**Product**
A jacking mobile robot with a lift platform. It drives under a pallet standing on a stand, lifts it and carries it away.

**Who needs it and why**
- Plants that run their own fleets and pay for their own repairs. Trucks and drivers now make these short trips.

**Volume and cost**
- 400 a year.
- Factory cost: at most EUR 12,000.

**Load**
- 1,000 kg on 1,200 x 1,200 mm pallets.
- Centre of gravity up to 400 mm above the pallet's underside and 100 mm off centre.
- Lift or lower within 4 s.
- The load must keep its heading while the vehicle turns in an aisle.

**Site interfaces**
- Stands: 1,000 mm clear between legs, pallet underside at 460 mm. Pass below with 20 mm to spare; carry the pallet 30 mm above its supports.
- Stand heights differ between sites, so the load height must be changeable in the workshop.
- Position codes on the floor, and one under the centre of each pallet.
- Charging docks: 48 V, 30 A, two contacts 44 mm apart, 124 mm above the floor.

**Driving**
- 1.5 m/s loaded.
- 7.5 h per charge at a mean draw of 250 W.
- Dusty indoor concrete, friction down to 0.3.
- Cross a square 10 mm step loaded; at least 20 mm ground clearance.

**Size and mass**
- At most 1,300 mm long.
- At most 400 kg unladen, the limit of the workshops' hoists.

**Safety**
- ISO 3691-4. Stop within 1.5 m from full speed, loaded.

**Service**
- The operator's fitters change the battery without dismantling the lift.
- Wearing parts can be replaced singly.

**Design reasoning**

**1. What the site asks of the machine**

Adding up the pieces gives an estimated 367 kg unladen, so I size the running gear for 1,370 kg loaded, or 13.4 kN. With platform and riser, the lift raises an estimated 11.6 kN.

**2. Enter the stand lengthwise, turn beneath the load**

Two steered drive units could move the vehicle sideways and so keep the load's heading. But the 1,182 mm body can't pass sideways through a 1,000 mm stand, and steering needs two more motors. I use two fixed drive wheels on the middle axis, which turn the vehicle on the spot, and a turntable that turns the load back.

A 1,000 kg pallet has an inertia of 1,000 x (1.2² + 1.2²) / 12 = 240 kg m². Reaching 45 deg/s in 1.5 s takes 126 Nm. A 400 W servo with 50:1 and 6:1 stages gives 300 Nm rated.

**3. Reach 435 mm with a riser**

The table's top is at 260 mm. A lift from there to 495 mm would need 235 mm of stroke and, on a crank, about 10.5 kN x 118 mm = 1.24 kNm, even without a riser's weight. Instead the lift moves 60 mm, and a welded steel riser carries the load face from 435 to 495 mm. Eight bolts hold it, so another site gets another riser.

Its four 6 mm walls interlock 444 mm apart and leave the centre open for the upward camera. The table is 12 mm aluminium, pocketed underneath: about 14 kg. Plain steel would weigh 53 kg and use up the mass margin.

**4. Grip that follows the load**

Sprung drive wheels need about 5.4 kN of preload for the loaded case. The empty robot weighs at most 3.6 kN, so such springs would lift it off its casters.

I join each drive wheel and front caster by a rocker, pivoted 260 mm ahead of the axle. Each rear caster sits on a lever that presses on the rocker's tail. From the lever lengths and the casters' trail, the drive wheels carry 39 to 43% of the weight at steady speed, with the load up to 100 mm off centre. Polyurethane buffers limit the rockers to 2°, about 9 mm at the wheel.

The rockers and levers are 20 mm S355. Greased bronze bushes on hardened 25 mm pins can be replaced singly.

**5. Wheel drives**

Each wheel has a 750 W servo and a 20:1 reducer: 44 Nm rated, 115 Nm peak. On 200 mm wheels the pair gives 880 N continuously. Rolling at 2% takes 270 N, and reaching full speed in 4 s takes another 510 N.

Hung on the reducer's 22 mm shaft, a wheel would put 2.9 kN x 69 mm = 200 Nm into it, about 190 MPa reversing at every turn beside a keyway. So the wheel has its own axle in two 6207 bearings, and the reducer transmits torque only.

**6. One crank for four lifting points**

Four ball screws would need four nuts, four thrust bearings and a drive to keep them in step. To hold the cost, one servo turns a 30 mm crank instead. Its rod pulls an arm on the front shaft, and two tie links turn the rear shaft with it. Four 70 mm levers lift the frame on cam rollers.

- Crank torque: 11.6 kN x 30 x 70 / 68 mm = 358 Nm at mid-stroke, and about 365 Nm a little lower, where the rod's angle is worst. Friction brings it to an estimated 387 Nm, against 400 rated and 640 peak.
- Rod pull: 11.6 x 70 / 68 = 11.9 kN if the rod pulls square, and 12.5 kN at the top of the stroke, where it pulls least squarely.
- The crank rests near dead centre at both ends, so the brake holds little torque there.

The shafts are 50 mm 42CrMo4. The levers sit on milled squares, which carry the torque and set their phase without welding. Four ground posts guide the frame; once it is raised, their caps hold it down if an offset load tries to lift one side.

**7. Chassis and covers at 400 a year**

Laser-cut S235 plates, welded, need no press tools. Seats and pivots are bored after welding, because weld shrinkage would spoil their alignment. Both covers are vacuum-formed on one tool and then routed differently. That keeps tooling cost low for 800 covers a year.

**8. Power, safety and cables**

A 48 V, 38.5 Ah lithium iron phosphate pack lies across the rear. One laser scanner looks through a slot round the nose; safety edges guard both ends. Stops brake at 1.2 m/s² before torque is cut.

The servo drives are bolted to the base plate, which cools them. Power and the drives' safety cables run along the left rail, the rear panel's signals along the right. Only the table drive's motor, encoder and home cables flex with the lift, and clips hold them off the right rail's cut edge. There are no hoses.

**Making**

- Chassis, rockers and caster levers: laser-cut, welded, with precise seats machined afterwards.
- Riser: laser-cut and welded; a slot in its foot takes up the shrinkage.
- Lift levers and links: cut from thicker plate and faced, so that their circlips seat.
- Shafts, axles, pins and housings: turned; running surfaces on shafts and pins ground.
- Pinion: hobbed and hardened.
- Covers and gear guard: vacuum-formed and routed.
- Bought: servos, reducers, drives, slewing ring, bearings, casters, tyres, battery, cameras, scanner and safety controller.

**Assembly and service**

1. Weld, bore and coat the chassis; fit the safety edges.
2. Pin in the caster levers; fit the lift drive and shafts.
3. Fit the rockers, wheel drives and wheels; connect rod and ties.
4. Fit posts, cameras, scanner, electrics and battery.
5. Lower the lift frame over the posts; add slewing ring and guard.
6. Fit skirts, covers, table and riser.

For a battery change, the lift is down and the table at its home heading. Rear cover, rear panel and two straps come off. The pack slides 55 mm back, rises 72 mm, 2 mm clear of the table's edge, and is drawn out to the rear.

**Check against the brief**

- Payload 1,000 kg: not shown yet; the lift torque is an estimated 387 of 400 Nm, a thin margin on guessed friction. It has to be measured at full load, and above 400 Nm the lift needs a larger reducer. Offset and high loads: to be tested.
- Lift time: met; at most half a crank turn at 60 deg/s, under 3 s.
- Stand: met by the unladen sizes, on a level floor with the top plate turned lengthwise; 25 mm below the pallet, 35 mm above its supports, and 45 mm each side of the 910 mm top plate. The sag of tyres and plates under load must be measured, as only 5 mm is to spare above the supports.
- Load heading: the table's drive suffices, with 126 of 300 Nm needed, but the vehicle must turn no faster than the table's 45 deg/s. The control software for that isn't in the model yet; it has to be written and tried with a load.
- Changeable height: met by the riser.
- Codes: a camera faces each way; reading to be tested.
- Dock: contact spacing and height met; charging to be tested.
- Speed: met; 860 deg/s at the wheel is 1.5 m/s.
- Running time: missed narrowly; 48 x 38.5 / 250 = 7.4 h. The pack needs at least 250 x 7.5 / 48 = 39.1 Ah usable; whether a larger one fits the bay has to be checked.
- 10 mm step: missed from rest. Even with the load centred, the front casters ask about 3.5 kN and the drives pull 2.3 kN at peak. Crossing at 0.2 m/s or more is to be tested. From rest with the load centred, about 4 mm can be climbed on a clean floor and 3 mm at a friction of 0.3. Starting against 10 mm would take larger casters and more grip, and so a new running gear: does the buyer need that, or is crossing at speed enough? The model that follows still has the present casters and running gear.
- Ground clearance: met, 24 mm under the lowest screw ends.
- Length: met, 1,182 mm.
- Mass: open; the estimate is 367 of 400 kg, and a larger battery and another scanner will add to it. The robot must be weighed with both, and any excess taken out of the steel top plate, its heaviest piece.
- Stopping: 1.02 m of braking at the 1.1 m/s² that friction of 0.3 allows, plus reaction; to be tested.
- ISO 3691-4: missed with the front scanner alone; the rest is to be tested. Reversing is limited to docking at 0.1 m/s, since the rear has no scanner and its edge leads the cover by only 12 mm. The rear also swings out unseen when the vehicle turns on the spot, and a carried pallet overhangs the rear edge by 9 mm. Scanners at two opposite corners must together watch all round, since one more at the rear can't see along both sides; their places have to be worked out, and they add to the cost.
- Battery change: met; the lift stays whole, though the rear panel must come out.
- Wearing parts: met; bushes, rollers, tyres and casters are separate.
- Cost: not costed; bought units, made pieces and assembly have to be added up against the EUR 12,000 before release. The crank lift, laser-cut chassis and shared cover tool serve it.

To the buyer: the model that follows still has the 38.5 Ah battery and only the front scanner. Both changes hold up its release, and until scanners watch all round, the robot must not drive among people.

design.py (build123d, millimetres) builds the pieces and their assembly, and ends with product, the parts list, where each made piece names the folder of its shop programs. Its other words: bodies: what moves as one, the first standing still; joins: how the copies of a body hold; joints: a tree, each at 0 in the pose drawn; stops: copies that meet at the end of a range; loops: pins that close a linkage; couples: gears, screws, belts and cables; followers: pushed along until they touch; rolls: how it runs on the floor; order: each copy with the way it comes from, and how far; show: about six seconds of the product at work; along: threaded on before the wire is fixed; carries: the load of its use; yearly: how many are made in a year; spec: the ratings, loads, sizes and flows of such a product; drives: what moves each axis; tools: tool points with their payload; harnesses: wires and cables with their ends, holds and runs, cut to length. Part 1 of 4:

FILE: design.py
"""Jacking mobile robot, 1,000 kg class, with a pallet riser. The nose points to -x; side -1 is its left."""
import functools
import math

from build123d import *


def sin(a): return math.sin(math.radians(a))
def cos(a): return math.cos(math.radians(a))
def tan(a): return math.tan(math.radians(a))


def ring(pcd, count, start=0, at=(0, 0)):
    """Points of a bolt circle."""
    return [(at[0] + pcd / 2 * cos(start + 360 * k / count), at[1] + pcd / 2 * sin(start + 360 * k / count)) for k in range(count)]


def four(x, y, at=(0, 0)):
    """Points of a rectangular pattern."""
    return [(at[0] + i * x, at[1] + j * y) for i in (-1, 1) for j in (-1, 1)]


SIDES = {"left": -1, "right": 1}
PITCH = {3: 0.5, 4: 0.7, 5: 0.8, 6: 1, 8: 1.25, 10: 1.5, 12: 1, 16: 2}
CLEAR = {3: 3.4, 4: 4.5, 5: 5.5, 6: 6.6, 8: 9, 10: 11}
HEADS = {3: (5.5, 2.5), 4: (7, 3), 5: (8.5, 4), 6: (10, 5), 8: (13, 6), 10: (16, 8)}  # ISO 4762: head, key
CLINCH = {4: (5.4, 7.9), 5: (6.4, 8.7)}  # self-clinching nuts: hole, body
SINK = 2.24  # ISO 10642 head over thread diameter
LEAD = 0.5  # lead-in chamfer of turned pieces
EDGE_BREAK = 0.4  # on the cut edges of plates that a hand meets

# Covers
HALF_W, NOSE_X, SIDE_X, CORNER = 413, 579, 408, (534, 292)
NOSE_R = (CORNER[1] ** 2 + (NOSE_X - CORNER[0]) ** 2) / (2 * (NOSE_X - CORNER[0]))
NOSE_CENTRE = NOSE_X - NOSE_R
SLANT = math.degrees(math.atan2(CORNER[0] - SIDE_X, HALF_W - CORNER[1]))
SLANT_OUT = SIDE_X * cos(SLANT) + HALF_W * sin(SLANT)
HEM_Z, SHOULDER_Z, DECK_Z, WALL, DRAFT, SEAM = 80, 198, 232, 3, 1, 2
FALL, FALL_X = 4, 300  # the deck falls toward each end
KNEE_R, CORNER_R, RIM_R, CROWN_R = 26, 22, 11, 1500
ARCH_R, ARCH_Z = 123, 96
SLOT_X, SLOT_Z, SLOT_H, SLOT_R = 380, 139, 33, 3
RECESS_X, RECESS_SIDE, RECESS_IN, RECESS_DEEP = 415, 58, 32, 1.2
LAMP_IN, LAMP_W, LAMP_ARC, SCOOP, SCOOP_RAMP = 49, 6, 11.5, 1.5, 0.6  # the shoulder is scooped over the lamp's width
FITTING_Z, FITTING, FITTING_T, FITTING_HOLE = 106, (32, 36), 2, (24, 26)
DECK_PLUGS, PLUG_D = [(448, s * 210) for s in (-1, 1)], 8
COVER_SCREWS, COVER_SCREW_Z, COVER_SLOT, COVER_WASHER = (138, 300), 89, (12, 6), (5.3, 12, 1)
SCANNER_X, SCANNER_Z, SCANNER_D = 525, 94, 56
SLOT_BACK = ((SLOT_X, HALF_W - 5.5), (SCANNER_X - 20, SCANNER_D / 2 + 6))

# Chassis
BASE_Z, BASE_T = 25, 6
FLOOR = BASE_Z + BASE_T
SKIRT_IN, SKIRT_T, SKIRT_TOP, SKIRT_X, SKIRT_R, SKIRT_ARC = 7.5, 3, 98, 350, 25, 16.6  # the covers lap over with 4 of play all round
SKIRT_Y, SKIRT_LAP = HALF_W - SKIRT_IN, 5
LIP_X, LIP_H, LIP_Y = (126, SKIRT_X - 2), 42, SKIRT_Y - SKIRT_T
SKIRT_LUGS, SKIRT_LUG = (192, 337), (22, 5)
COVER_PAD = (6, 16, 4.3)
HOOP_R, HOOP_Z = 104, 103
BUMPER_OUT, BUMPER_Z, BUMPER_H, BUMPER_X, BUMPER_W = 12, 43, 34, 396, 832
BUMPER_SCREWS, BUMPER_LEAD = (-14, -5, 5, 14), 9  # degrees along the end's arc
RAIL_Y, RAIL_T, RAIL_TOP = 292, 8, 215
RAIL_OUT = RAIL_Y + RAIL_T
FRONT_WALL, REAR_WALL, CROSS_T, CROSS_TOP = -344, 326, 6, 203
RAIL_TIES, RAIL_TIE_Z = (-215, -90, 40, 170), 205
CABLE_WINDOW, EDGE_CLIP, CLIPS_Z = (205, 104, 294, 184), (14, 12, 10), (136, 149, 162)
TIE_MOUNTS, MOUNT_H = [(-290, -67), (-290, -37), (-270, -151), (-270, -176)], 6.5
WALL_TIES, WALL_TIE_Z = (-230, -140, 0, 140, 230), 193
PANEL_X, PANEL_T, PANEL_W, PANEL_TOP, PANEL_TIES = 533, 5, 380, 190, (-135, 60, 145)  # no control stands proud of the cover
PANEL_FOOT, PANEL_ARCH, PANEL_BOLTS = 38, (48, 162), [(515, y) for y in (-179, 0, 179)]
MUDGUARD_X, MUDGUARD_Y, MUDGUARD_W, MUDGUARD_TOP, MUDGUARD_T, MUDGUARD_R = 110, 347, 58, 215, 1.5, 100
MUDGUARD_BOLTS, HUB_WAY = four(MUDGUARD_X + 14, 16), 100

# Running gear
WHEEL_D, WHEEL_W, WHEEL_Y, RIM_D, BAND_D = 200, 50, 354, 160, 168
AXLE_Z = WHEEL_D / 2
DISC_D, DISC_T, DISC_HEX, DISC_GROOVE, DISC_SCREWS = 178, 4, 67, (6, 1.4), ring(148, 6)
WHEEL_BOLTS, WEB_Y, WEB_T = ring(74, 6), 389, 6
# On each side a rocker joins the drive wheel and the front caster, and a lever from the rear caster bears on the rocker's tail. Both casters thus load
# the drive wheel, which keeps about 42% of the weight wherever the load lies, and the chassis stands on lines 260 ahead of and 295 behind the axle.
ROCKER_Y, ROCKER_T, ROCKER_PLAY, ROCK = 310, 20, 0.3, 2
ROCKER_CLAMPS, CASTER_LEVER_CLAMPS = [(-76, 90), (-322, 86)], [(170, 55), (350, 100)]
PIVOT, REAR_PIVOT, TAIL, PIVOT_D, TAIL_D = (-260, 70), (295, 70), (68, 70), 25, 18
BOSS_D, BUSH, BUSH_FLANGE, NIPPLE_AT = 38, (PIVOT_D, 28, 25), (35, 1.5), 43
PIN_HEAD, PIN_SCREW = (48, 4), (13, -13)
BLOCK_FLATS, FORK_PLAY, FORK_ROOT, FORK_R = 28, 0.2, 88, 9
CHEEK_GAP, CHEEK_R, CHEEK_TAIL, REAR_CHEEK_T = 76, 20, 44, 15
CHEEK_Y, REAR_CHEEK_Y = RAIL_OUT + RAIL_T + CHEEK_GAP, RAIL_Y - CHEEK_GAP - REAR_CHEEK_T
SOLE_X, SOLE_Y, SOLE_TOP = (-320, -210), (225, 398), FLOOR + RAIL_T
HUB_Y, AXLE_Y, HUB_BOLTS, REDUCER_FLANGE, PILOT_D = 316, 314.5, ring(100, 4, 45), 8, 80  # hub and reducer share the tapped holes
HUB_BEARING, HUB_GAP, AXLE_NUT = (35, 72, 17), 12, 11  # 6207
CASTER_X, CASTER_Y, CASTER_H, CASTER_D, CASTER_TRAIL, CASTER_WELL = 428, 273, 110, 80, 22, 140  # laden, about 4 is climbed from rest, or 3 at a friction of 0.3; crossing a square 10 step at 0.2 m/s or more is to be tested
CASTER_BOLTS, PAD_T, SWIVEL_Z = four(28, 23), 10, CASTER_H - 15
BUFFER_X, BUFFER_D, BUFFER_H = (-345, -65), 30, 8
BUFFERS = [(x, s * (ROCKER_Y + ROCKER_T / 2)) for s in (-1, 1) for x in BUFFER_X]

# Servos: flange, length, pilot, shaft, bolt circle, screw (standard 80 and 60 frames)
SERVO_750, SERVO_400 = (80, 150, 70, 19, 90, 6), (60, 135, 50, 14, 70, 5)
# Reducers: body, length, shaft, shaft length, screw, key (DIN 6885: width, height, length, depth in shaft)
WHEEL_GEAR, LIFT_GEAR, TABLE_GEAR = (86, 95, 22, 40, 6, (6, 6, 32, 3.5)), (115, 140, 32, 70, 8, (10, 8, 50, 5)), (70, 95, 20, 41, 5, (6, 6, 22, 3.5))
TABLE_INPUT, TABLE_PILOT, TABLE_PCD = (45, -60), 50, 70

# Lift
STROKE, LEVER, LEVER_Y, LEVER_T, LINK_T, PIN_D, PIN_COLLAR = 60, 70, 240, 20, 12, 20, 1.5
SHAFTS, SHAFT_Z, SHAFT_D, SEAT_D = {"front": -290, "rear": 130}, 122, 50, 40
ARM_SQUARE, LEVER_SQUARE, SQUARE_PLAY, SQUARE_ROOT = 40, 32, 0.03, 1  # the squares carry the torque and set the levers' phase
SWING = math.degrees(math.asin(STROKE / 2 / LEVER))
REACH = LEVER * cos(SWING)
SHAFT_BEARING, BEARING_Y, SHAFT_END = (25, 52, 23), 268, 290.5  # BS2-2205; up to 16 kN each
HOUSING_D, HOUSING_PCD, HOUSING_FLAT, HOUSING_TURN = 66, 82, 38, -60  # the flat faces the rocker's cheeks
HOUSING_BOLTS, RAIL_BOLTS = ring(HOUSING_PCD, 4, 45), [at for x in SHAFTS.values() for at in ring(HOUSING_PCD, 4, 45 + HOUSING_TURN, (x, SHAFT_Z))]
# 11.6 kN on the rollers asks 365 Nm of the crank. Its dead centres lie about 1 mm past each end of the stroke, which the stop pads take.
CRANK_AT, CRANK_R, CRANK_SCREW, ROD = (-135, 100), 30, 35, 136.5
ARM, ARM_LEAN, ARM_Y = 68, 22, 165  # the arm leans so that the rod pulls square at mid-stroke
ARM_PHASE = ARM_LEAN - 90
BRACKET_Y, BEARER_Y, BRACKET_T, BRACKET_W = 65, 151, 12, 120
SLEEVE_Y, CRANK_Y, CRANK_BEARING, CRANK_RACE = BRACKET_Y + 4, BRACKET_Y + 12, (50, 72, 22), 58  # RNA4910 on inner rings
BRACKET_BOLTS = ring(100, 4, 45)
# The frame rests on the rollers and sinks by its weight. Raised, it is held between them and the posts' caps, which take the 2 kN that an offset load can lift.
ROLLER_D, TRACK_Y, TRACK_T, TRACK_BOLTS, TRACK_DOWELS, TRACK_BOLT_IN = 35, 218, 20, (-11, 11), (-26, 26), 10
TRACKS = [x + (REACH + LEVER) / 2 for x in SHAFTS.values()]
FRAME, FRAME_Z, FRAME_T, FRAME_GAP = (580, 476, 40), 177, 12, 6
FRAME_TOP = FRAME_Z + FRAME_T
TRACK_W, TRACK_H, TRACK_RUN = 70, FRAME_Z - SHAFT_Z + STROKE / 2, 30
POSTS, POST_D, POST_BOLTS = [(-232, -114), (-232, 114), (228, -165), (228, 165)], 25, ring(56, 4, 45)
REST_Z, GUIDE_L, STOP_PAD, REST_PAD, FOOT_SPIGOT = 116, 40, (26, 32, 5), (26, 42, 5), (30, 4)
FOOT_TOP, POST_TOP = REST_Z - REST_PAD[2], REST_Z + GUIDE_L + STOP_PAD[2] + STROKE
GUARD_H, GUARD_T, GUARD_DRAFT, GUARD_POSTS = 40, 2.4, 3, four(265, 200)

# Turntable
MODULE, RING_TEETH, PINION_TEETH, PINION_ANGLE, BACKLASH = 3, 144, 24, -20, 0.15
PINION_AT = ring(MODULE * (RING_TEETH + PINION_TEETH), 1, PINION_ANGLE)[0]
PINION_Z, PINION_W = FRAME_TOP + 4, 26
SLEW_BORE, SLEW_RACE, SLEW_OUT, SLEW_H, SLEW_STEP, SLEW_SEAT = 280, 350, 412, 34, 6, (352, 1)
SLEW_Z = FRAME_TOP - SLEW_SEAT[1]
INNER_PCD, OUTER_PCD, DOWEL_D = 310, 386, 8
INNER_BOLTS, OUTER_BOLTS, INNER_DOWELS, OUTER_DOWELS = ring(INNER_PCD, 12, 15), ring(OUTER_PCD, 12, 15), ring(INNER_PCD, 2), ring(OUTER_PCD, 2)
# Each race is placed by a round dowel and clocked by a diamond pin, which takes up 0.45 each way in the distance of their holes.
DIAMOND_D, DIAMOND_LAND, DIAMOND_HEAD, DIAMOND_SHANK, DIAMOND_TIGHT = 7.8, 1.8, 8, 9, 0.035
HOME_AT, HOME_TIE = ring(OUTER_PCD, 1, 30)[0], (250, 110)
PANE_D, PANE_T, PANE_SCREWS = 280, 3, ring(260, 4, 45)
TABLE, TABLE_TOP, TABLE_T, TABLE_HOLE, SPACER_T = (770, 800, 95), 260, 12, 240, 20
POCKET_FROM, POCKET_HALF, POCKET_RIM, POCKET_DEEP = 255, 190, 15, 8  # under the table, between the riser's feet

# Riser
TOP, TOP_Z, TOP_T, OPENING = (1100, 910, 40), 435, 12, 416
WINDOW_X, WINDOW = -436, (66, 120)
CRATE, RIB_T, FOOT_T = 222, 6, 6
TOP_HOLES, TOP_HOLE_D = four(432, CRATE - 29) + four(432, CRATE + 29) + [(0, -245), (0, 245)], 16
RIB_Z = TABLE_TOP + FOOT_T
RIB_H = TOP_Z - TOP_T - RIB_Z
LONG_RIB, CROSS_RIB = (382, 362, 500), (366, 350, 445)  # half lengths at foot, neck and top
LONG_SLOTS, CROSS_SLOTS, RIB_DOOR = (150, 290, 365), (40, 115, 185, 290, 350), (140, 125)
RIB_SLOT_W, RIB_SLOT_TOP, LONG_SLOT_H, CROSS_SLOT_H = 14, RIB_H - 35, 86, 64
RISER_BOLTS, RISER_DOWELS = four(364, CRATE + 24) + four(CRATE + 24, 348), [(-300, CRATE + 24), (300, -CRATE - 24)]

# Electrics
BATTERY, BATTERY_X, STRAP_Y, STRAP_W, STRAP_T = (160, 380, CROSS_TOP - FLOOR), REAR_WALL + CROSS_T, 70, 30, 2
BATTERY_END = BATTERY_X + BATTERY[0]
BAY_Y, BAY_T, BAY_TOP, BAY_TIES = BATTERY[1] / 2 + 1, 5, 110, (375, 425)
BUTTON_D, BUTTON_Z, STOP_Y, PUSH_Y, PUSH_Z, SERVICE_Y = 22, 152, 92, 30, 170, -152  # IEC 60947-5-1 panel holes
# On the rear panel: piece, y, z, opening in the cover
CONTROLS = [("Stop button", -STOP_Y, BUTTON_Z, 70), ("Stop button", STOP_Y, BUTTON_Z, 70), ("Reset button", -PUSH_Y, PUSH_Z, 34),
            ("Service socket", SERVICE_Y, BUTTON_Z, 34), ("Release switch", PUSH_Y, PUSH_Z, 34)]
ISOLATOR, ISOLATOR_AT, ISOLATOR_KNOB, ISOLATOR_BOLTS, ISOLATOR_STUDS = (62, 62, 60), (514, -230, 168), (40, 22), four(24, 24), [(0, -15), (0, 15)]
ISOLATOR_W, ISOLATOR_FEET, STUD_SEAT = 68, [(503, -208), (503, -232)], 4
CHARGE, CHARGE_Z, CONTACT_Y, CHARGE_BOLT_Y = (120, 44, 20), 124, 22, 52
CONTACT_D, CONTACT_FLATS, CONTACT_SUNK, LUG_T = 16, 28, 3, 1.2
BRIDGE_Z, BRIDGE_W, BRACKET_SHEET, CAMERA_BOLTS, CAMERA_HOLE = 122, 50, 2, four(15, 24), (100, 72, 12)
SCANNER_BOLTS = four(20, 36)
STANDOFF_H, BOARD_T = 10, 1.6
POWER_BOARD, POWER_AT, POWER_HOLES = (200, 88), (240, -351), four(95, 39) + [(0, -39), (0, 39)]
IO_BOARD, IO_AT, IO_HOLES = (80, 100), (-410, 65), four(35, 45)
UP, DOWN, AFT, FORE = (0, 0, 1), (0, 0, -1), (1, 0, 0), (-1, 0, 0)
SOCKETS = {"XT60": (16, 8.6, 2.5), "XT30": (10.6, 5.6, 6), "MR60": (19.4, 8.4, 2.5), "RJ45": (14, 13.4, 2.5), "SB175": (54.4, 25.4, 2.5), "JST XH 3": (10.2, 6.1, 5),
           "Micro-Fit 2x2": (7.3, 7.3, 6), "Micro-Fit 2x3": (10.3, 7.3, 6), "Micro-Fit 2x4": (13.3, 7.3, 6), "Micro-Fit 2x5": (16.3, 7.3, 6)}
# Cased units: size, and sockets as (plug, mouth, way out)
DRIVE = (110, 64, 40), {"motor": ("MR60", (-55, -9, 22), FORE), "encoder": ("Micro-Fit 2x3", (-55, 12, 22), FORE), "power": ("XT60", (47, 0, 40), UP),
                        "can1": ("JST XH 3", (33, -20, 40), UP), "can2": ("JST XH 3", (33, 20, 40), UP), "home": ("Micro-Fit 2x2", (-48, 0, 40), UP),
                        "safe": ("Micro-Fit 2x5", (33, 0, 40), UP)}
COMPUTER = (110, 110, 46), {"up": ("RJ45", (55, -12, 26), AFT), "down": ("RJ45", (55, 18, 26), AFT), "scan": ("RJ45", (-55, -25, 26), FORE), "power": ("Micro-Fit 2x2", (42, 25, 46), UP)}
CONVERTER = (100, 60, 34), {"in": ("XT30", (34, -9, 34), UP), "out": ("Micro-Fit 2x2", (34, 12, 34), UP)}
SAFETY = (110, 70, 44), {"stops": ("Micro-Fit 2x3", (44, 15, 44), UP), "rear": ("Micro-Fit 2x4", (26, 22, 44), UP), "power": ("Micro-Fit 2x2", (8, -22, 44), UP),
                         "scan": ("Micro-Fit 2x4", (-55, -10, 30), FORE), "edge": ("JST XH 3", (8, 22, 44), UP),
                         **{axis: ("Micro-Fit 2x5", (x, y, 44), UP) for axis, x, y in (("left", 44, -10), ("right", 26, -22), ("lift", 26, 0), ("table", 8, 0))}}
BATTERY_PORTS = {"power": ("SB175", (-38, -BATTERY[1] / 2, 135), (0, -1, 0)), "enable": ("Micro-Fit 2x2", (2, -BATTERY[1] / 2, 140), (0, -1, 0)),
                 **{f"can{k}": ("JST XH 3", (x, BATTERY[1] / 2, 140), (0, 1, 0)) for k, x in ((1, 10), (2, -30))}}
CAMERA_PORTS = {"net": ("RJ45", (-22, 0, 20), FORE)}
SCANNER_PORTS = {"net": ("RJ45", (0, -30, 22), (0, -1, 0)), "io": ("Micro-Fit 2x4", (0, 30, 22), (0, 1, 0))}
DRIVES_AT = {"left": (257, -50, 0), "right": (257, 50, 0), "lift": (-418, -160, 180), "table": (195, 358, 180)}
COMPUTER_AT, CONVERTER_AT, SAFETY_AT = (-435, -55, 0), (-508, -165, 90), (-420, 160, 0)

# Turned pieces: steps (diameter, length) outside, then inside
RIM_LIP = 2
WHEEL_CORE = [(BAND_D - 2, RIM_LIP), (RIM_D + 0.1, WHEEL_W)], [(136, WEB_Y - WHEEL_Y + RIM_LIP), (50, WEB_T), (100, 9)]  # the tyre is pressed on up to the lip
HUB = [(PILOT_D - 0.06, 14), (112, 10), (86, 36)], [(71.98, 56), (64, 4)]
AXLE = [(35, AXLE_NUT), (32.6, 2.5), (35.01, 44), (44, 7), (96, 10), (49.97, 5)], [(WHEEL_GEAR[2], WEB_Y + 5 - AXLE_Y)]  # starts with M35x1.5 for a GUK nut
OUTER_SPACER, INNER_SPACER = ([(71.8, HUB_GAP)], [(64, HUB_GAP)]), ([(44, HUB_GAP)], [(35.2, HUB_GAP)])
BOSS_L = CHEEK_GAP - 2 * (ROCKER_PLAY + BUSH_FLANGE[1])
PIVOT_BOSS = [(BOSS_D - 0.05, BOSS_L)], [(BUSH[1], BOSS_L)]
PIVOT_PIN = [PIN_HEAD, (PIVOT_D - 0.04, CHEEK_Y + RAIL_T - RAIL_Y)], []
TAIL_COLLAR = ROCKER_Y - CASTER_Y - ROCKER_T / 2
TAIL_PIN = [(16, 11), (13.6, 3), (TAIL_D - 0.03, ROCKER_T - 3), (28, TAIL_COLLAR), (PIN_D - 0.04, ROCKER_T + 0.3), (19, 1.3), (PIN_D - 0.04, 3)], []  # M16x1.5, DIN 471 groove
TAIL_SEAT, TAIL_KEY = sum(length for _, length in TAIL_PIN[0][:3]), (8, 6)
SLIDE_BLOCK = [(35, ROCKER_T)], [(PIN_D + 3, ROCKER_T)]
LINK_PIN = [(PIN_D + 0.04, LEVER_T), (25, PIN_COLLAR), (PIN_D - 0.04, LINK_T + 0.3), (19, 1.3), (PIN_D - 0.04, 3)], []  # DIN 471 groove
SHAFT_STEPS = [(25.01, SHAFT_END - BEARING_Y), (30, 3), (31.9, 3.3), (30.3, 1.6), (SEAT_D, LEVER_T + 0.1)]  # journal k6, DIN 471 groove
LIFT_SHAFT = [*SHAFT_STEPS, (SHAFT_D, 2 * LEVER_Y), *SHAFT_STEPS[::-1]], []
ARM_SPACER = [(56, LEVER_Y - ARM_Y - LEVER_T - 0.2)], [(SHAFT_D + 0.2, LEVER_Y - ARM_Y - LEVER_T - 0.2)]
HOUSING = [(HOUSING_D - 0.1, 37), (98, 8)], [(51.98, 2.85), (55, 2.15), (51.98, SHAFT_BEARING[2]), (46, 17)]  # seat N7, DIN 472 groove: it locates the shaft
FLOATING_HOUSING = HOUSING[0], [(52.02, 31), (46, 14)]  # seat G7: the bearing finds its place within 3 each way
CRANK = [(50.015, ARM_Y - CRANK_Y - 4), (56, 4), (100, LEVER_T)], [(LIFT_GEAR[2], ARM_Y - CRANK_Y + LEVER_T)]  # journal m5
CRANK_GAP = CRANK[0][0][1] - 2 * CRANK_BEARING[2]
CRANK_SPACER = [(56, CRANK_GAP)], [(50.2, CRANK_GAP)]
SLEEVE = [(PILOT_D - 0.1, 95)], [(71.98, 30), (66, 40), (71.98, 25)]  # seats M6
POST_SEAT = 50
POST = [(POST_D + 0.03, POST_SEAT), (POST_D - 0.1, POST_TOP - FOOT_TOP)], []
POST_FOOT = [FOOT_SPIGOT, (56, 8), (42, FOOT_TOP - FLOOR - 8)], [(20, FOOT_TOP - FLOOR + FOOT_SPIGOT[1])]
GUIDE = [(42, FRAME_Z - REST_Z - 13), (70, 13), (41.9, 4)], [(28, GUIDE_L), (34, FRAME_Z - REST_Z - GUIDE_L + 4)]
END_CAP = [(32, 5)], []
CONTACT = [(CONTACT_D, 6), (15.2, 1.1), (CONTACT_D, CHARGE[2] - CONTACT_SUNK + 0.1), (32, 8 + CONTACT_SUNK)], []  # DIN 471 groove
CONTACT_TAIL = sum(length for _, length in CONTACT[0][:3]) + CONTACT_SUNK - CHARGE[2]
PINION_BLANK = [(MODULE * (PINION_TEETH + 2), PINION_W)], [(TABLE_GEAR[2], PINION_W)]


def hat(half, high, foot):
    """Middle line of a top-hat bracket that stands on z = 0."""
    low, top = BRACKET_SHEET / 2, high - BRACKET_SHEET / 2
    return [(-half - foot, low), (-half, low), (-half, top), (half, top), (half, low), (half + foot, low)]


# Bent strips: middle lines
BEND_R = 2
BRIDGE_LINE, BRIDGE_FEET = hat(38, BRIDGE_Z - FLOOR, 22), four(15, 52)
STAND_LINE, STAND_FEET, STAND_W = hat(50, SCANNER_Z - FLOOR, 22), four(18, 64), 56
STRAP_Z, STRAP_FOOT = CROSS_TOP + 3, BATTERY_END + 17
STRAP_LINE = [(REAR_WALL - 4, STRAP_Z), (BATTERY_END + 1, STRAP_Z), (BATTERY_END + 1, FLOOR + 1), (BATTERY_END + 28, FLOOR + 1)]
ISOLATOR_TOP = ISOLATOR_AT[2] + ISOLATOR_W / 2
ISOLATOR_LINE = [(ISOLATOR_AT[0] + PANEL_T / 2, ISOLATOR_TOP), (ISOLATOR_AT[0] + PANEL_T / 2, FLOOR + PANEL_T / 2), (ISOLATOR_AT[0] - 20, FLOOR + PANEL_T / 2)]
PANEL_LINE = [(PANEL_X + PANEL_T / 2, PANEL_TOP), (PANEL_X + PANEL_T / 2, FLOOR + PANEL_T / 2), (PANEL_X - PANEL_FOOT, FLOOR + PANEL_T / 2)]
MUDGUARD_HALF = [(MUDGUARD_X, MUDGUARD_TOP), (MUDGUARD_X, FLOOR + MUDGUARD_T / 2), (MUDGUARD_X + 22, FLOOR + MUDGUARD_T / 2)]
MUDGUARD_LINE, MUDGUARD_RADII = [*[(-x, z) for x, z in MUDGUARD_HALF[::-1]], *MUDGUARD_HALF], (MUDGUARD_T, MUDGUARD_R, MUDGUARD_R, MUDGUARD_T)


def arm_angle(height):
    return ARM_PHASE + math.degrees(math.asin((height - STROKE / 2) / LEVER))


def crank_angle(height):
    """Where the crank points, from +x toward +z, at a height of the lift."""
    dx, dz = ring(2 * ARM, 1, arm_angle(height), (SHAFTS["front"] - CRANK_AT[0], SHAFT_Z - CRANK_AT[1]))[0]
    span = math.hypot(dx, dz)
    return math.degrees(math.atan2(dz, dx) - math.acos((span ** 2 + CRANK_R ** 2 - ROD ** 2) / (2 * span * CRANK_R))) % 360


def unit_feet(unit, turn=0):
    x, y = unit[0][0] / 2 - 5, unit[0][1] / 2 - 5
    return four(y, x) if turn == 90 else four(x, y)


def track_points(offsets):
    return [(x + u, s * (TRACK_Y + TRACK_BOLT_IN)) for x in TRACKS for u in offsets for s in (-1, 1)]


# ---------------------------------------------------------------- features
ON = (Align.CENTER, Align.CENTER, Align.MIN)
UNDER = (Align.CENTER, Align.CENTER, Align.MAX)


def holes(points, d):
    with Locations(*points):
        Circle(d / 2, mode=Mode.SUBTRACT)


def field(x0, y0, x1, y1, r=0, mode=Mode.ADD):
    """A rectangle by its corners."""
    with Locations(((x0 + x1) / 2, (y0 + y1) / 2)):
        RectangleRounded(abs(x1 - x0), abs(y1 - y0), r, mode=mode) if r else Rectangle(abs(x1 - x0), abs(y1 - y0), mode=mode)


def window(x0, y0, x1, y1, r=0):
    field(x0, y0, x1, y1, r, Mode.SUBTRACT)


def rod(d, z0, z1, points=((0, 0),), mode=Mode.ADD):
    with Locations(*[(x, y, min(z0, z1)) for x, y in points]):
        Cylinder(d / 2, abs(z1 - z0), align=ON, mode=mode)


def bore(d, z0, z1, points=((0, 0),)):
    rod(d, z0, z1, points, Mode.SUBTRACT)


def drilled(at, along, d, depth):
    with Locations(Plane(at, z_dir=along)):
        Cylinder(d / 2, depth, align=ON, mode=Mode.SUBTRACT)


def tapped(at, along, m, depth):
    """A blind thread with its core hole."""
    drilled(at, along, m, depth)
    drilled(at, along, round(m - PITCH[m], 1), depth + 3 * PITCH[m])


def countersunk(points, top, m):
    bore(CLEAR[m], 0, top, points)
    with Locations(*[(x, y, top) for x, y in points]):
        Cone(0, SINK * m / 2, SINK * m / 2, align=UNDER, mode=Mode.SUBTRACT)


def hexagon(flats, z0, z1, mode=Mode.ADD):
    with BuildSketch(Plane.XY.offset(z0), mode=Mode.PRIVATE) as s:
        RegularPolygon(flats / 2, 6, major_radius=False)
    extrude(s.sketch, z1 - z0, mode=mode)


def keyway_depth(gear):
    """From the axis to the floor of a hub's DIN 6885 keyway."""
    return gear[2] / 2 + gear[5][1] - gear[5][3] + 0.3


def keyway(gear, length, angle=0):
    with Locations(Rot(0, 0, angle)):
        Box(keyway_depth(gear), gear[5][0], length, align=(Align.MIN, Align.CENTER, Align.MIN), mode=Mode.SUBTRACT)


def inset(points, by):
    """An open line moved to its left."""
    lines = []
    for (x0, y0), (x1, y1) in zip(points, points[1:]):
        n = Vector(y0 - y1, x1 - x0).normalized()
        lines.append((n.X, n.Y, n.X * x0 + n.Y * y0 + by))
    first, last = [(p[0] + n[0] * by, p[1] + n[1] * by) for p, n in ((points[0], lines[0]), (points[-1], lines[-1]))]
    return [first, *(meet(a, b) for a, b in zip(lines, lines[1:])), last]


def meet(one, other):
    (a, b, c), (d, e, f) = one, other
    return (c * e - b * f) / (a * e - b * d), (a * f - c * d) / (a * e - b * d)


def rounded(corners):
    """A face from corners (x, y) or (x, y, radius)."""
    if sum(a[0] * b[1] - a[1] * b[0] for a, b in zip(corners, [*corners[1:], corners[0]])) < 0:
        corners = corners[::-1]
    with BuildSketch(mode=Mode.PRIVATE) as s:
        Polygon(*[c[:2] for c in corners], align=None)
        for x, y, r in (c for c in corners if len(c) > 2):
            fillet(s.vertices().sort_by_distance((x, y, 0))[0], r)
    return s.sketch


def bend_angles(line):
    """The turn at each corner of a line, positive to the left."""
    ways = [math.degrees(math.atan2(b[1] - a[1], b[0] - a[0])) for a, b in zip(line, line[1:])]
    return [(b - a + 180) % 360 - 180 for a, b in zip(ways, ways[1:])]


def strip(line, t, radii=None):
    """The section of a sheet bent along a middle line, with these inner radii."""
    faces = []
    for side in (1, -1):
        edge = inset(line, side * t / 2)
        bends = [(*p, r + t * (side * a < 0)) for p, a, r in zip(edge[1:-1], bend_angles(line), radii or [BEND_R] * len(line))]
        faces += [edge[0], *bends, edge[-1]][::side]
    return rounded(faces)


def contour(steps, side):
    """Points (r, z) along turned steps, outside (1) or inside (-1), with a lead-in on each proud corner."""
    points, z = [], 0
    for k, (d, length) in enumerate(steps):
        drops = [side * (d - steps[j][0]) / 2 if 0 <= j < len(steps) else d for j in (k - 1, k + 1)]
        before, after = [drop > 3.1 * LEAD and length > 3 * LEAD for drop in drops]
        points += [(d / 2 - side * LEAD, z), (d / 2, z + LEAD)] if before else [(d / 2, z)]
        z += length
        points += [(d / 2, z - LEAD), (d / 2 - side * LEAD, z)] if after else [(d / 2, z)]
    return points


def length_of(profile):
    return sum(length for _, length in profile[0])


def turned(profile):
    inside = contour(profile[1], -1) or [(0, 0), (0, length_of(profile))]
    with BuildPart(mode=Mode.PRIVATE) as p:
        with BuildSketch(Plane.XZ):
            Polygon(*contour(profile[0], 1), *inside[::-1], align=None)
        revolve(axis=Axis.Z)
    return p.part


def gear_face(teeth):
    """Involute teeth, 20 degrees, the first on +x."""
    pitch = MODULE * teeth / 2
    base, root, tip = pitch * cos(20), pitch - 1.25 * MODULE, pitch + MODULE

    def point(r, side, k):
        roll = math.acos(min(base / r, 1))
        half = (math.pi * MODULE / 2 - BACKLASH) / (2 * pitch) + tan(20) - math.radians(20) - math.tan(roll) + roll
        return ring(2 * r, 1, 360 * k / teeth + side * math.degrees(half))[0]

    edges, start = [], max(base, root)
    for k in range(teeth):
        for side in (-1, 1):
            edges.append(Edge.make_three_point_arc(point(start, side, k), point(pitch, side, k), point(tip, side, k)))
            if root < base:
                edges.append(Edge.make_line(point(root, side, k), point(base, side, k)))
        edges += [Edge.make_line(point(tip, -1, k), point(tip, 1, k)), Edge.make_line(point(root, 1, k), point(root, -1, k + 1))]
    return Face(Wire(edges))


# ---------------------------------------------------------------- covers (built with their end toward +x)
def flank(out, wall, back, shoulder=True):
    """Section of a cover's wall, with or without the 45 degree shoulder."""
    knee = out - (SHOULDER_Z - HEM_Z) * tan(DRAFT)
    top = [(knee, SHOULDER_Z), (knee - 45, SHOULDER_Z + 45)] if shoulder else [(out - 170 * tan(DRAFT), HEM_Z + 170)]
    line = inset([(out + 40 * tan(DRAFT), HEM_Z - 40), *top], wall)
    return rounded([(back, line[0][1]), line[0], *[(*p, KNEE_R - wall) for p in line[1:-1]], line[-1], (back, line[-1][1])])


def deck(x, y=0, below=0):
    """The plane of the falling deck over a point."""
    return Plane((x, y, DECK_Z - (x - FALL_X) * tan(FALL) - below / cos(FALL)), (cos(FALL), 0, -sin(FALL)), (sin(FALL), 0, cos(FALL)))


def scoop_section(angle, deep):
    """What is taken off the shoulder, so many degrees along the end's arc."""
    knee = NOSE_R - (SHOULDER_Z - HEM_Z) * tan(DRAFT)
    face = rounded([*inset([(knee + 20, SHOULDER_Z - 20), (knee - 40, SHOULDER_Z + 40)], deep), (knee + 20, SHOULDER_Z + 40)])
    return Plane((NOSE_CENTRE, 0, 0), (cos(angle), sin(angle), 0), (sin(angle), -cos(angle), 0)) * face


@functools.cache
def hull(wall):
    """The solid under a cover's skin (0), or under its inner face (WALL)."""
    with BuildPart(mode=Mode.PRIVATE) as h:
        revolve(Plane((NOSE_CENTRE, 0, 0), (cos(85), -sin(85), 0), (-sin(85), -cos(85), 0)) * flank(NOSE_R, wall, 0), Axis((NOSE_CENTRE, 0, 0), UP), 170)
        for s in (1, -1):
            extrude(Plane.XZ.rotated((0, 0, s * SLANT)) * flank(SLANT_OUT, wall, -900), 1200, both=True, mode=Mode.INTERSECT)
            extrude(Plane.XZ.rotated((0, 0, s * 90)) * flank(HALF_W, wall, -900, False), 1200, both=True, mode=Mode.INTERSECT)
        end, ridge, middle = inset([(FALL_X + 400, DECK_Z - 400 * tan(FALL)), (FALL_X, DECK_Z), (-40, DECK_Z)], wall)
        extrude(Plane.XZ * rounded([end, (*ridge, CROWN_R - wall), middle, (-60, HEM_Z - 30), (end[0], HEM_Z - 30)]), 500, both=True, mode=Mode.INTERSECT)
        for x in (CORNER[0], SIDE_X):
            fillet([e for e in h.edges() if all(x - 45 < v.X < x + 5 and v.Y * e.center().Y > 1e4 for v in e.vertices())], CORNER_R - wall)
        rim = [e for f in h.faces() if f.normal_at().Z > 0.99 for e in f.edges()]
        fillet([e for e in rim if rim.count(e) == 1 and e.center().X > 0], RIM_R - wall)
        with BuildSketch(deck(RECESS_X, below=wall - 0.5)) as recess:
            with Locations((NOSE_CENTRE - RECESS_X, 0)):
                Circle(NOSE_R - RECESS_IN)
            side = SLANT_OUT - RECESS_SIDE - RECESS_X * cos(SLANT)
            Polygon((0, -side / sin(SLANT)), (side / cos(SLANT), 0), (0, side / sin(SLANT)), align=None, mode=Mode.INTERSECT)
            fillet([v for v in recess.vertices() if abs(v.Y) > 1 and v.X > 1], 60)
            fillet([v for v in recess.vertices() if v.X < 1], 12)
        extrude(amount=-RECESS_DEEP - 0.5, taper=78, mode=Mode.SUBTRACT)
        revolve(scoop_section(-LAMP_ARC / 2, wall + SCOOP), Axis((NOSE_CENTRE, 0, 0), UP), LAMP_ARC, mode=Mode.SUBTRACT)
        for s in (-1, 1):
            loft([scoop_section(s * LAMP_ARC / 2, wall + SCOOP), scoop_section(s * (LAMP_ARC / 2 + SCOOP_RAMP), wall - 0.5)], mode=Mode.SUBTRACT)
    return h.part


@functools.cache
def cover_shell():
    with BuildPart(mode=Mode.PRIVATE) as p:
        add(hull(0))
        add(hull(WALL), mode=Mode.SUBTRACT)
        split(bisect_by=Plane.XY.offset(HEM_Z))
        split(bisect_by=Plane.YZ.offset(SEAM / 2))
        with BuildSketch(Plane.XZ):
            with Locations((0, ARCH_Z)):
                Circle(ARCH_R)
            with Locations(*[(x, COVER_SCREW_Z) for x in COVER_SCREWS]):
                SlotOverall(*COVER_SLOT)
        extrude(amount=HALF_W + 1, both=True, mode=Mode.SUBTRACT)
        with BuildSketch():  # way for the lift frame
            RectangleRounded(FRAME[0] + 2 * FRAME_GAP, FRAME[1] + 2 * FRAME_GAP, FRAME[2] + FRAME_GAP)
        extrude(amount=DECK_Z + 1, mode=Mode.SUBTRACT)
    return p.part


def lamp_slit(width):
    with BuildSketch(mode=Mode.PRIVATE) as s:
        with BuildLine(mode=Mode.PRIVATE):
            arc = CenterArc((NOSE_CENTRE, 0), NOSE_R - LAMP_IN, -LAMP_ARC / 2, LAMP_ARC)
        SlotArc(arc, width)
    return s.sketch


def rear_openings():
    """Stop buttons, isolator, reset button, service socket, brake release and charging contacts, in y and z"""
    with BuildSketch(mode=Mode.PRIVATE) as s:
        for _, y, z, d in [*CONTROLS, (*ISOLATOR_AT, ISOLATOR_KNOB[0] + 12)]:
            with Locations((y, z)):
                Circle(d / 2)
        with Locations((0, CHARGE_Z)):
            RectangleRounded(2 * CONTACT_Y + 44, 42, 10)
    return s.sketch


def make_front_cover():
    with BuildPart() as p:
        add(cover_shell())
        with BuildSketch(Plane.XZ):
            field(SLOT_X, SLOT_Z, NOSE_X + 20, SLOT_Z + SLOT_H, SLOT_R)
        extrude(amount=HALF_W + 1, both=True, mode=Mode.SUBTRACT)
        with BuildSketch(Plane.XY.offset(SHOULDER_Z)):
            add(lamp_slit(LAMP_W))
            with Locations(*DECK_PLUGS):
                Circle(PLUG_D / 2)
        extrude(amount=40, mode=Mode.SUBTRACT)
        with BuildSketch(Plane.YZ.offset(NOSE_X - 10)):
            with Locations((0, FITTING_Z)):
                RectangleRounded(*FITTING_HOLE, 4)
        extrude(amount=20, mode=Mode.SUBTRACT)
    return p.part


def make_rear_cover():
    with BuildPart() as p:
        add(cover_shell())
        extrude(Plane.YZ.offset(CORNER[0]) * rear_openings(), 60, mode=Mode.SUBTRACT)
    return p.part


def end_line(by, start=SKIRT_X):
    """Corners of one end of the body in plan, so far inside the hem."""
    corner = meet((cos(SLANT), sin(SLANT), SLANT_OUT), (cos(SKIRT_ARC), sin(SKIRT_ARC), NOSE_CENTRE * cos(SKIRT_ARC) + NOSE_R))
    half = [corner, (SIDE_X, HALF_W), (start, HALF_W)]
    return inset([*[(x, -y) for x, y in half[::-1]], (NOSE_CENTRE + NOSE_R / cos(SKIRT_ARC), 0), *half], by)


def end_face(by, r, start=SKIRT_X):
    line = end_line(by, start)
    return rounded([line[0], *[(*p, k) for p, k in zip(line[1:-1], (r, r, NOSE_R - by, r, r))], line[-1]])


def slot_sheet(top, notch):
    """Floor or roof of the scanner slot."""
    (x0, y0), (x1, y1) = SLOT_BACK
    with BuildPart() as p:
        with BuildSketch():
            add(end_face(WALL + (top - HEM_Z) * tan(DRAFT) + 0.05, CORNER_R - WALL, SLOT_X - 8))
            add(rounded([(0, y0), (x0 - 8, y0), (x1 - 8, y1), (x1 - 8, -y1), (x0 - 8, -y0), (0, -y0)]), mode=Mode.SUBTRACT)
            if notch:
                with Locations((SCANNER_X - 30, 0)):
                    SlotCenterToCenter(60, SCANNER_D + 6, mode=Mode.SUBTRACT)
        extrude(amount=WALL)
    return p.part


def make_slot_floor(): return slot_sheet(SLOT_Z, True)
def make_slot_roof(): return slot_sheet(SLOT_Z + SLOT_H + WALL, False)


def make_slot_wall():
    with BuildPart() as p:
        Box(round(math.dist(*SLOT_BACK)), SLOT_H, WALL, align=ON)
    return p.part


def make_nose_fitting():
    with BuildPart() as p:
        with BuildSketch():
            RectangleRounded(*FITTING, 4)
        extrude(amount=FITTING_T, taper=2)
        with BuildSketch(Plane.XY.offset(FITTING_T)):
            RectangleRounded(FITTING_HOLE[0] - 0.9, FITTING_HOLE[1] - 0.9, 4)
        extrude(amount=2, taper=2)
        with BuildSketch(Plane.XY.offset(FITTING_T + 2)):
            RectangleRounded(FITTING_HOLE[0] - 3, FITTING_HOLE[1] - 3, 3)
        extrude(amount=-2, taper=2, mode=Mode.SUBTRACT)
        fillet([e for e in p.edges().filter_by_position(Axis.Z, FITTING_T - 0.01, FITTING_T + 0.01) if max(map(abs, e.center())) < FITTING_HOLE[1] / 2], 0.4)
        Cone(9, 6, 0.6, align=ON, mode=Mode.SUBTRACT)
    return p.part


def make_wheel_disc():
    wide, deep = DISC_GROOVE
    with BuildPart() as p:
        Cone(DISC_D / 2, DISC_D / 2 - 0.1, DISC_T, align=ON)
        chamfer(p.edges().sort_by(Axis.Z)[-1], 2)
        with BuildSketch(Plane.XY.offset(DISC_T)):
            RegularPolygon(DISC_HEX, 6)
        extrude(amount=-deep, taper=10, mode=Mode.SUBTRACT)
        with BuildSketch(Plane.XY.offset(DISC_T - deep)):
            RegularPolygon(DISC_HEX - wide, 6)
        extrude(amount=deep, taper=10)
        fillet(p.edges().filter_by_position(Axis.Z, DISC_T - deep - 0.01, DISC_T - deep + 0.01), 0.6)
        countersunk(DISC_SCREWS, DISC_T, 4)
    return p.part


def guard_form(wall, low=0):
    """The solid under the gear guard's skin (0) or its inner face"""
    spread = 2 * (low * tan(GUARD_DRAFT) - wall)
    with BuildPart(mode=Mode.PRIVATE) as p:
        with BuildSketch(Plane.XY.offset(-low)):
            RectangleRounded(FRAME[0] + spread, FRAME[1] + spread, FRAME[2] + spread / 2)
        extrude(amount=low + GUARD_H + GUARD_T - wall, taper=GUARD_DRAFT)
        fillet(p.edges().group_by(Axis.Z)[-1], 7 - wall)
    return p.part


def make_gear_guard():
    with BuildPart() as p:
        add(guard_form(0))
        add(guard_form(GUARD_T, 1), mode=Mode.SUBTRACT)
        split(bisect_by=Plane.XY.offset(1))
        bore(SLEW_OUT + 8, 0, 50)
        bore(6, 0, 50, GUARD_POSTS)
    return p.part


# ---------------------------------------------------------------- chassis (upright plates are drawn in x or y, and z)
def make_base_plate():
    with BuildPart() as p:
        with BuildSketch():
            add(end_face(SKIRT_IN + SKIRT_T, SKIRT_R, 0))
            mirror(about=Plane.YZ)
            Rectangle(2 * LIP_X[1], 2 * SKIRT_Y)
            for s in (-1, 1):
                window(-88, s * (WHEEL_Y - 6), 88, s * (HALF_W + 20), 8)
                window(-55, s * 80, 170, s * 265, 25)  # air for the wheel motors, and the way to their screws
            window(-180, -235, -90, -80, 25)  # air for the lift motor
            window(BATTERY_X + 25, -160, BATTERY_END - 25, 160, 20)
            holes(four(CASTER_X, CASTER_Y), CASTER_WELL)
            RectangleRounded(*CAMERA_HOLE, mode=Mode.SUBTRACT)
            with Locations((IO_AT[0] - 62, IO_AT[1] + 25)), GridLocations(0, 14, 1, 5):  # the buzzer's grille
                SlotOverall(36, 7, mode=Mode.SUBTRACT)
            holes(POSTS, FOOT_SPIGOT[0] + 0.3)
            holes(BUFFERS + PANEL_BOLTS + ISOLATOR_FEET + [(STRAP_FOOT, -STRAP_Y), (STRAP_FOOT, STRAP_Y)], 6)
            holes([(x, y + s * (MUDGUARD_Y + MUDGUARD_W / 2)) for s in (-1, 1) for x, y in MUDGUARD_BOLTS], 4)
            units = [(DRIVE, at) for at in DRIVES_AT.values()] + [(COMPUTER, COMPUTER_AT), (CONVERTER, CONVERTER_AT), (SAFETY, SAFETY_AT)]
            holes([(at[0] + u, at[1] + v) for unit, at in units for u, v in unit_feet(unit, at[2])] + BRIDGE_FEET + [(u - SCANNER_X, v) for u, v in STAND_FEET], 4)
            holes([(at[0] + u, at[1] + v) for at, points in ((POWER_AT, POWER_HOLES), (IO_AT, IO_HOLES)) for u, v in points], 3)
        extrude(amount=BASE_T)
    return p.part


def lift_switches():
    return [(SHAFTS["front"] + way * STROKE / 2, SHAFT_Z + REACH) for way in (1, -1)]


def make_rail():
    with BuildPart() as p:
        with BuildSketch():
            field(FRONT_WALL, FLOOR, REAR_WALL, RAIL_TOP)
            window(-66, FLOOR - 20, 66, 164, 16)
            window(0, FLOOR - 20, TAIL[0] + 18, TAIL[1] + 30, 12)
            window(FRONT_WALL, FLOOR, SOLE_X[1], SOLE_TOP)
            window(-218, 112, -116, 178, 16)
            window(*CABLE_WINDOW, 16)
            for x in RAIL_TIES:
                window(x - 6, RAIL_TIE_Z - 6, x + 6, RAIL_TIE_Z + 2, 2)
            holes([(x, SHAFT_Z) for x in SHAFTS.values()], HOUSING_D)
            holes(RAIL_BOLTS, 6)
            holes([PIVOT, REAR_PIVOT], PIVOT_D)
            holes(lift_switches(), 12)
        extrude(amount=RAIL_T)
    return p.part


def wall_face():
    with BuildSketch(mode=Mode.PRIVATE) as face:
        field(-RAIL_OUT, FLOOR, RAIL_OUT, CROSS_TOP)
        for y in WALL_TIES:
            window(y - 6, WALL_TIE_Z - 4, y + 6, WALL_TIE_Z + 3, 2)
    return face.sketch

def make_cross_wall():
    with BuildPart() as p:
        with BuildSketch():
            add(wall_face())
            window(-95, 45, BRACKET_Y - 20, 172, 16)
            for s in (-1, 1):
                window(s * 120, 115, s * 265, 172, 16)
            window(DRIVES_AT["lift"][1] - 28, 41, DRIVES_AT["lift"][1] + 28, 70, 8)  # the lift motor's plugs
        extrude(amount=CROSS_T)
    return p.part


def make_rear_wall():
    """The caster levers pass under its ends, and the battery straps hook into its ears."""
    with BuildPart() as p:
        with BuildSketch():
            add(wall_face())
            window(-120, 45, 120, 172, 16)
            for s in (-1, 1):
                window(s * (RAIL_Y - CHEEK_GAP - 3), -30, s * HALF_W, 164, 55)
                with Locations((s * STRAP_Y, STRAP_Z + STRAP_T / 2 - CROSS_T / 2)):
                    RectangleRounded(STRAP_W + 18, 22, 5)
                    Rectangle(STRAP_W + 2, CROSS_T, mode=Mode.SUBTRACT)
        extrude(amount=CROSS_T)
    return p.part


def make_side_skirt():
    """Screwed on after the chassis is bored and its shafts and pivots are in."""
    with BuildPart() as p:
        with BuildSketch():
            with Locations((0, ARCH_Z)):
                Circle(ARCH_R - 3)
            field(-SKIRT_X - SKIRT_LAP, BASE_Z, SKIRT_X + SKIRT_LAP, HEM_Z - 3)
            window(-SKIRT_X, -50, SKIRT_X, BASE_Z)
            window(-76, 0, 76, BASE_Z + 20)
            holes([(0, HOOP_Z)], 2 * HOOP_R)
        extrude(amount=SKIRT_T)
    return p.part


def make_skirt_lip():
    with BuildPart() as p:
        with BuildSketch():
            field(LIP_X[0], -LIP_H / 2, LIP_X[1], LIP_H / 2, 3)
            holes([(x, 0) for x in COVER_SCREWS], CLINCH[5][0])
        extrude(amount=SKIRT_T)
        countersunk([(x, 0) for x in SKIRT_LUGS], SKIRT_T, 4)
    return p.part


def make_skirt_lug():
    with BuildPart() as p:
        with BuildSketch():
            field(-SKIRT_LUG[0] / 2, FLOOR, SKIRT_LUG[0] / 2, SKIRT_TOP)
            holes([(0, COVER_SCREW_Z)], 4)
        extrude(amount=SKIRT_LUG[1])
    return p.part


SKIRT_LINE = end_line(SKIRT_IN + SKIRT_T / 2, SKIRT_X)
SKIRT_RADII = (SKIRT_R, SKIRT_R, NOSE_R - SKIRT_IN - SKIRT_T, SKIRT_R, SKIRT_R)


def on_arc(angle, by):
    """A point at bumper height on the end's arc, and the way out there."""
    return (NOSE_CENTRE + (NOSE_R - by) * cos(angle), (NOSE_R - by) * sin(angle), BUMPER_Z), (cos(angle), sin(angle), 0)


def make_end_skirt():
    with BuildPart() as p:
        extrude(Plane.XY.offset(BASE_Z) * strip(SKIRT_LINE, SKIRT_T, SKIRT_RADII), SKIRT_TOP - BASE_Z)
        for angle, d in [(a, CLEAR[4]) for a in BUMPER_SCREWS] + [(-BUMPER_LEAD, 16), (BUMPER_LEAD, 16)]:
            drilled(*on_arc(angle, SKIRT_IN + SKIRT_T + 1), d, SKIRT_T + 2)
    return p.part


def make_cheek():
    with BuildPart() as p:
        with BuildSketch():
            slope = PIVOT[1] + CHEEK_R / sin(45)
            add(rounded([(-CHEEK_TAIL, SOLE_TOP), (CHEEK_TAIL, SOLE_TOP), (CHEEK_TAIL, slope - CHEEK_TAIL), (0, slope, CHEEK_R), (-CHEEK_TAIL, slope - CHEEK_TAIL)]))
            holes([(0, PIVOT[1])], PIVOT_D)
            holes([(PIN_SCREW[0], PIVOT[1] + PIN_SCREW[1])], 5)
        extrude(amount=RAIL_T)
    return p.part


def make_cheek_foot():
    """Runs under the rail to the cross wall, and so ties the outer cheek into the frame."""
    (x0, x1), (y0, y1) = SOLE_X, SOLE_Y
    with BuildPart() as p:
        extrude(rounded([(FRONT_WALL, y0), (x0 + 30, y0), (x1, RAIL_Y - 20), (x1, y1, 6), (x0, y1, 6), (x0, RAIL_OUT), (FRONT_WALL, RAIL_OUT)]), RAIL_T)
    return p.part


def make_rear_cheek():
    x, z = REAR_PIVOT
    with BuildPart() as p:
        with BuildSketch():
            add(rounded([(x - 26, FLOOR), (REAR_WALL, FLOOR), (REAR_WALL, z + 40), (x - 26, z + 20, 16)]))
            holes([REAR_PIVOT], PIVOT_D)
            holes([(x + PIN_SCREW[0], z + PIN_SCREW[1])], 5)
        extrude(amount=REAR_CHEEK_T)
    return p.part


def make_battery_wall():
    with BuildPart() as p:
        with BuildSketch():
            field(BATTERY_X, FLOOR, BATTERY_END - 12, BAY_TOP)
        extrude(amount=BAY_T)
    return p.part


def make_gearbox_bracket():
    """Its foot runs forward to the cross wall, which takes the rod's pull."""
    with BuildPart() as p:
        with BuildSketch():
            half, low, toe = BRACKET_W / 2, FLOOR - CRANK_AT[1], FRONT_WALL - CRANK_AT[0]
            add(rounded([(toe, low), (half, low), (half, half, 30), (-half, half, 30), (-half, -8, 30), (toe, low + 24)]))
            holes([(0, 0)], PILOT_D)
            holes(BRACKET_BOLTS, CLEAR[8])
        extrude(amount=BRACKET_T)
    return p.part


def panel_face(low):
    """The rear panel seen from behind, down to this height."""
    with BuildSketch(mode=Mode.PRIVATE) as face:
        add(rounded([(-PANEL_W / 2, low), (PANEL_W / 2, low), (PANEL_W / 2, PANEL_TOP, 20), (-PANEL_W / 2, PANEL_TOP, 20)]))
        for s in (-1, 1):
            window(s * PANEL_ARCH[0], low - 20, s * PANEL_ARCH[1], 80, 12)
        for y in PANEL_TIES:
            window(y - 6, 87, y + 6, 94, 2)
        holes([(y, z) for _, y, z, _ in CONTROLS], BUTTON_D + 0.3)
        window(-36, CHARGE_Z - 36, 36, CHARGE_Z + 16, 6)
    return face.sketch


def make_rear_panel():
    """Stands on three screwed feet, and comes out to let the battery pass."""
    with BuildPart() as p:
        extrude(Plane.XZ * strip(PANEL_LINE, PANEL_T, [PANEL_T]), PANEL_W / 2, both=True)
        extrude(Plane.YZ.offset(PANEL_X + PANEL_T) * panel_face(FLOOR), -PANEL_FOOT - PANEL_T, mode=Mode.INTERSECT)
        bore(CLEAR[6], FLOOR, FLOOR + PANEL_T, PANEL_BOLTS)
        for s in (-1, 1):
            drilled((PANEL_X, s * CHARGE_BOLT_Y, CHARGE_Z), AFT, 5, PANEL_T)
    return p.part


def isolator_face(low):
    """The isolator's bracket seen from behind, about its middle, down to this height. Its foot clears the caster."""
    half, z = ISOLATOR_W / 2, ISOLATOR_AT[2]
    with BuildSketch(mode=Mode.PRIVATE) as face:
        add(rounded([(-12, low), (half, low), (half, ISOLATOR_TOP, 8), (-half, ISOLATOR_TOP, 8), (-half, z - half), (-12, 60)]))
        holes([(0, z)], ISOLATOR_KNOB[0] + 1)
        holes([(u, z + v) for u, v in ISOLATOR_BOLTS], 5)
    return face.sketch


def make_isolator_bracket():
    x, y, _ = ISOLATOR_AT
    with BuildPart() as p:
        extrude(Plane.XZ * strip(ISOLATOR_LINE, PANEL_T, [PANEL_T]), ISOLATOR_W / 2, both=True)
        extrude(Plane.YZ.offset(x + PANEL_T) * isolator_face(FLOOR), -PANEL_FOOT, mode=Mode.INTERSECT)
        bore(CLEAR[6], FLOOR, FLOOR + PANEL_T, [(u, v - y) for u, v in ISOLATOR_FEET])
    return p.part


def make_mudguard():
    with BuildPart() as p:
        extrude(Plane.XZ * strip(MUDGUARD_LINE, MUDGUARD_T, MUDGUARD_RADII), MUDGUARD_W / 2, both=True)
        bore(CLEAR[4], FLOOR, FLOOR + MUDGUARD_T, MUDGUARD_BOLTS)
    return p.part


def make_mudguard_wall():
    x, top = MUDGUARD_X - MUDGUARD_T / 2, MUDGUARD_TOP - MUDGUARD_T / 2
    with BuildPart() as p:
        with BuildSketch():
            add(rounded([(-x, FLOOR), (x, FLOOR), (x, top, MUDGUARD_R), (-x, top, MUDGUARD_R)]))
            SlotCenterToCenter(2 * AXLE_Z + 14, HUB_WAY, 90, mode=Mode.SUBTRACT)
        extrude(amount=MUDGUARD_T)
    return p.part


def hat_bracket(line, width, feet, bolts, d):
    with BuildPart() as p:
        extrude(Plane.YZ * strip(line, BRACKET_SHEET), width / 2, both=True)
        bore(CLEAR[4], 0, BRACKET_SHEET, feet)
        bore(d, 0, 200, bolts)
    return p.part


def make_camera_bridge(): return hat_bracket(BRIDGE_LINE, BRIDGE_W, BRIDGE_FEET, CAMERA_BOLTS, CLEAR[4])
def make_scanner_stand(): return hat_bracket(STAND_LINE, STAND_W, STAND_FEET, SCANNER_BOLTS, CLINCH[4][0])


def make_battery_strap():
    with BuildPart() as p:
        extrude(Plane.XZ * strip(STRAP_LINE, STRAP_T), STRAP_W / 2, both=True)
        drilled((STRAP_FOOT, 0, FLOOR), UP, 7, STRAP_T)
    return p.part


def make_charging_block():
    with BuildPart() as p:
        with BuildSketch():
            RectangleRounded(*CHARGE[:2], 6)
            holes([(-CONTACT_Y, 0), (CONTACT_Y, 0)], CONTACT_D + 0.2)
        extrude(amount=CHARGE[2])
        with Locations((-CONTACT_Y, 0, CHARGE[2]), (CONTACT_Y, 0, CHARGE[2])):  # grooves that keep the contacts from turning
            Box(CONTACT_FLATS + 0.2, CHARGE[1], CONTACT_SUNK, align=UNDER, mode=Mode.SUBTRACT)
        countersunk([(-CHARGE_BOLT_Y, 0), (CHARGE_BOLT_Y, 0)], CHARGE[2], 5)
    return p.part


def make_charging_contact():
    """A circlip holds it in the block; the cable's lug is screwed straight onto its tail."""
    with BuildPart() as p:
        add(turned(CONTACT))
        Box(CONTACT_FLATS, 40, length_of(CONTACT), align=ON, mode=Mode.INTERSECT)
        tapped((0, 0, 0), UP, 6, 16)
    return p.part


# ---------------------------------------------------------------- running gear
def make_rocker():
    with BuildPart() as p:
        with BuildSketch():
            nose, heel = -CASTER_X - 40, BUFFER_X[0] - BUFFER_D / 2 - 5
            fore, aft = (round(FLOOR + BUFFER_H + (abs(x - PIVOT[0]) + BUFFER_D / 2) * tan(ROCK), 1) for x in BUFFER_X)  # the faces that land on the buffers
            add(rounded([(0, aft), (0, 140), (PIVOT[0], 130), (-CASTER_X + 40, 124), (nose, 124, 5), (nose, 88, 5), (heel, 88, 20), (heel, fore, 4),
                         (PIVOT[0] + 30, fore), (BUFFER_X[1] - BUFFER_D, aft)]))
            with Locations((0, AXLE_Z)):
                Circle(60)
            add(rounded([(0, aft), (TAIL[0] + 20, aft, 20), (TAIL[0] + 20, TAIL[1] + 10, 20), (40, 140)]))
            holes([(0, AXLE_Z)], PILOT_D)
            holes([PIVOT], BOSS_D)
            holes([TAIL], TAIL_D)
            holes(ROCKER_CLAMPS, 9)
            holes([(x, AXLE_Z + z) for x, z in HUB_BOLTS], 6)
            window(-70, 0, 70, aft)
        extrude(amount=ROCKER_T)
    return p.part


def caster_lever_face(stock=0):
    """With stock: the blank, before the fork is milled."""
    (x, z), pad, jaw = TAIL, CASTER_X - 40, (BLOCK_FLATS + FORK_PLAY) / 2 - stock
    with BuildSketch(mode=Mode.PRIVATE) as s:
        add(rounded([(x - 14, 46, 4), (195, 39), (320, 39, 40), (pad, 100), (pad, CASTER_H + PAD_T), (pad + 80, CASTER_H + PAD_T), (pad + 80, 128, 4), (405, 148, 30), (365, 148, 30),
                     (290, 100, 100), (212, 70, 100), (118, 70, 40), (FORK_ROOT, 98, 16), (x - 14, 98, 4)]))
        window(0, z - jaw, FORK_ROOT - stock, z + jaw, FORK_R - stock)
        holes([REAR_PIVOT], BOSS_D - 0.8 * bool(stock))
        holes(CASTER_LEVER_CLAMPS, CLEAR[6])
    return s.sketch


def make_caster_lever():
    with BuildPart() as p:
        extrude(caster_lever_face(), ROCKER_T)
    return p.part


def make_caster_pad():
    with BuildPart() as p:
        with BuildSketch():
            Rectangle(80, 2 * (ROCKER_Y - CASTER_Y))
            holes(CASTER_BOLTS, CLEAR[8])
        extrude(amount=PAD_T)
    return p.part


def make_hub_housing():
    with BuildPart() as p:
        add(turned(HUB))
        bore(CLEAR[6], 0, 30, HUB_BOLTS)
    return p.part


def make_axle():
    with BuildPart() as p:
        add(turned(AXLE))
        bore(8, 0, length_of(AXLE), WHEEL_BOLTS)
        keyway(WHEEL_GEAR, length_of(AXLE))
    return p.part
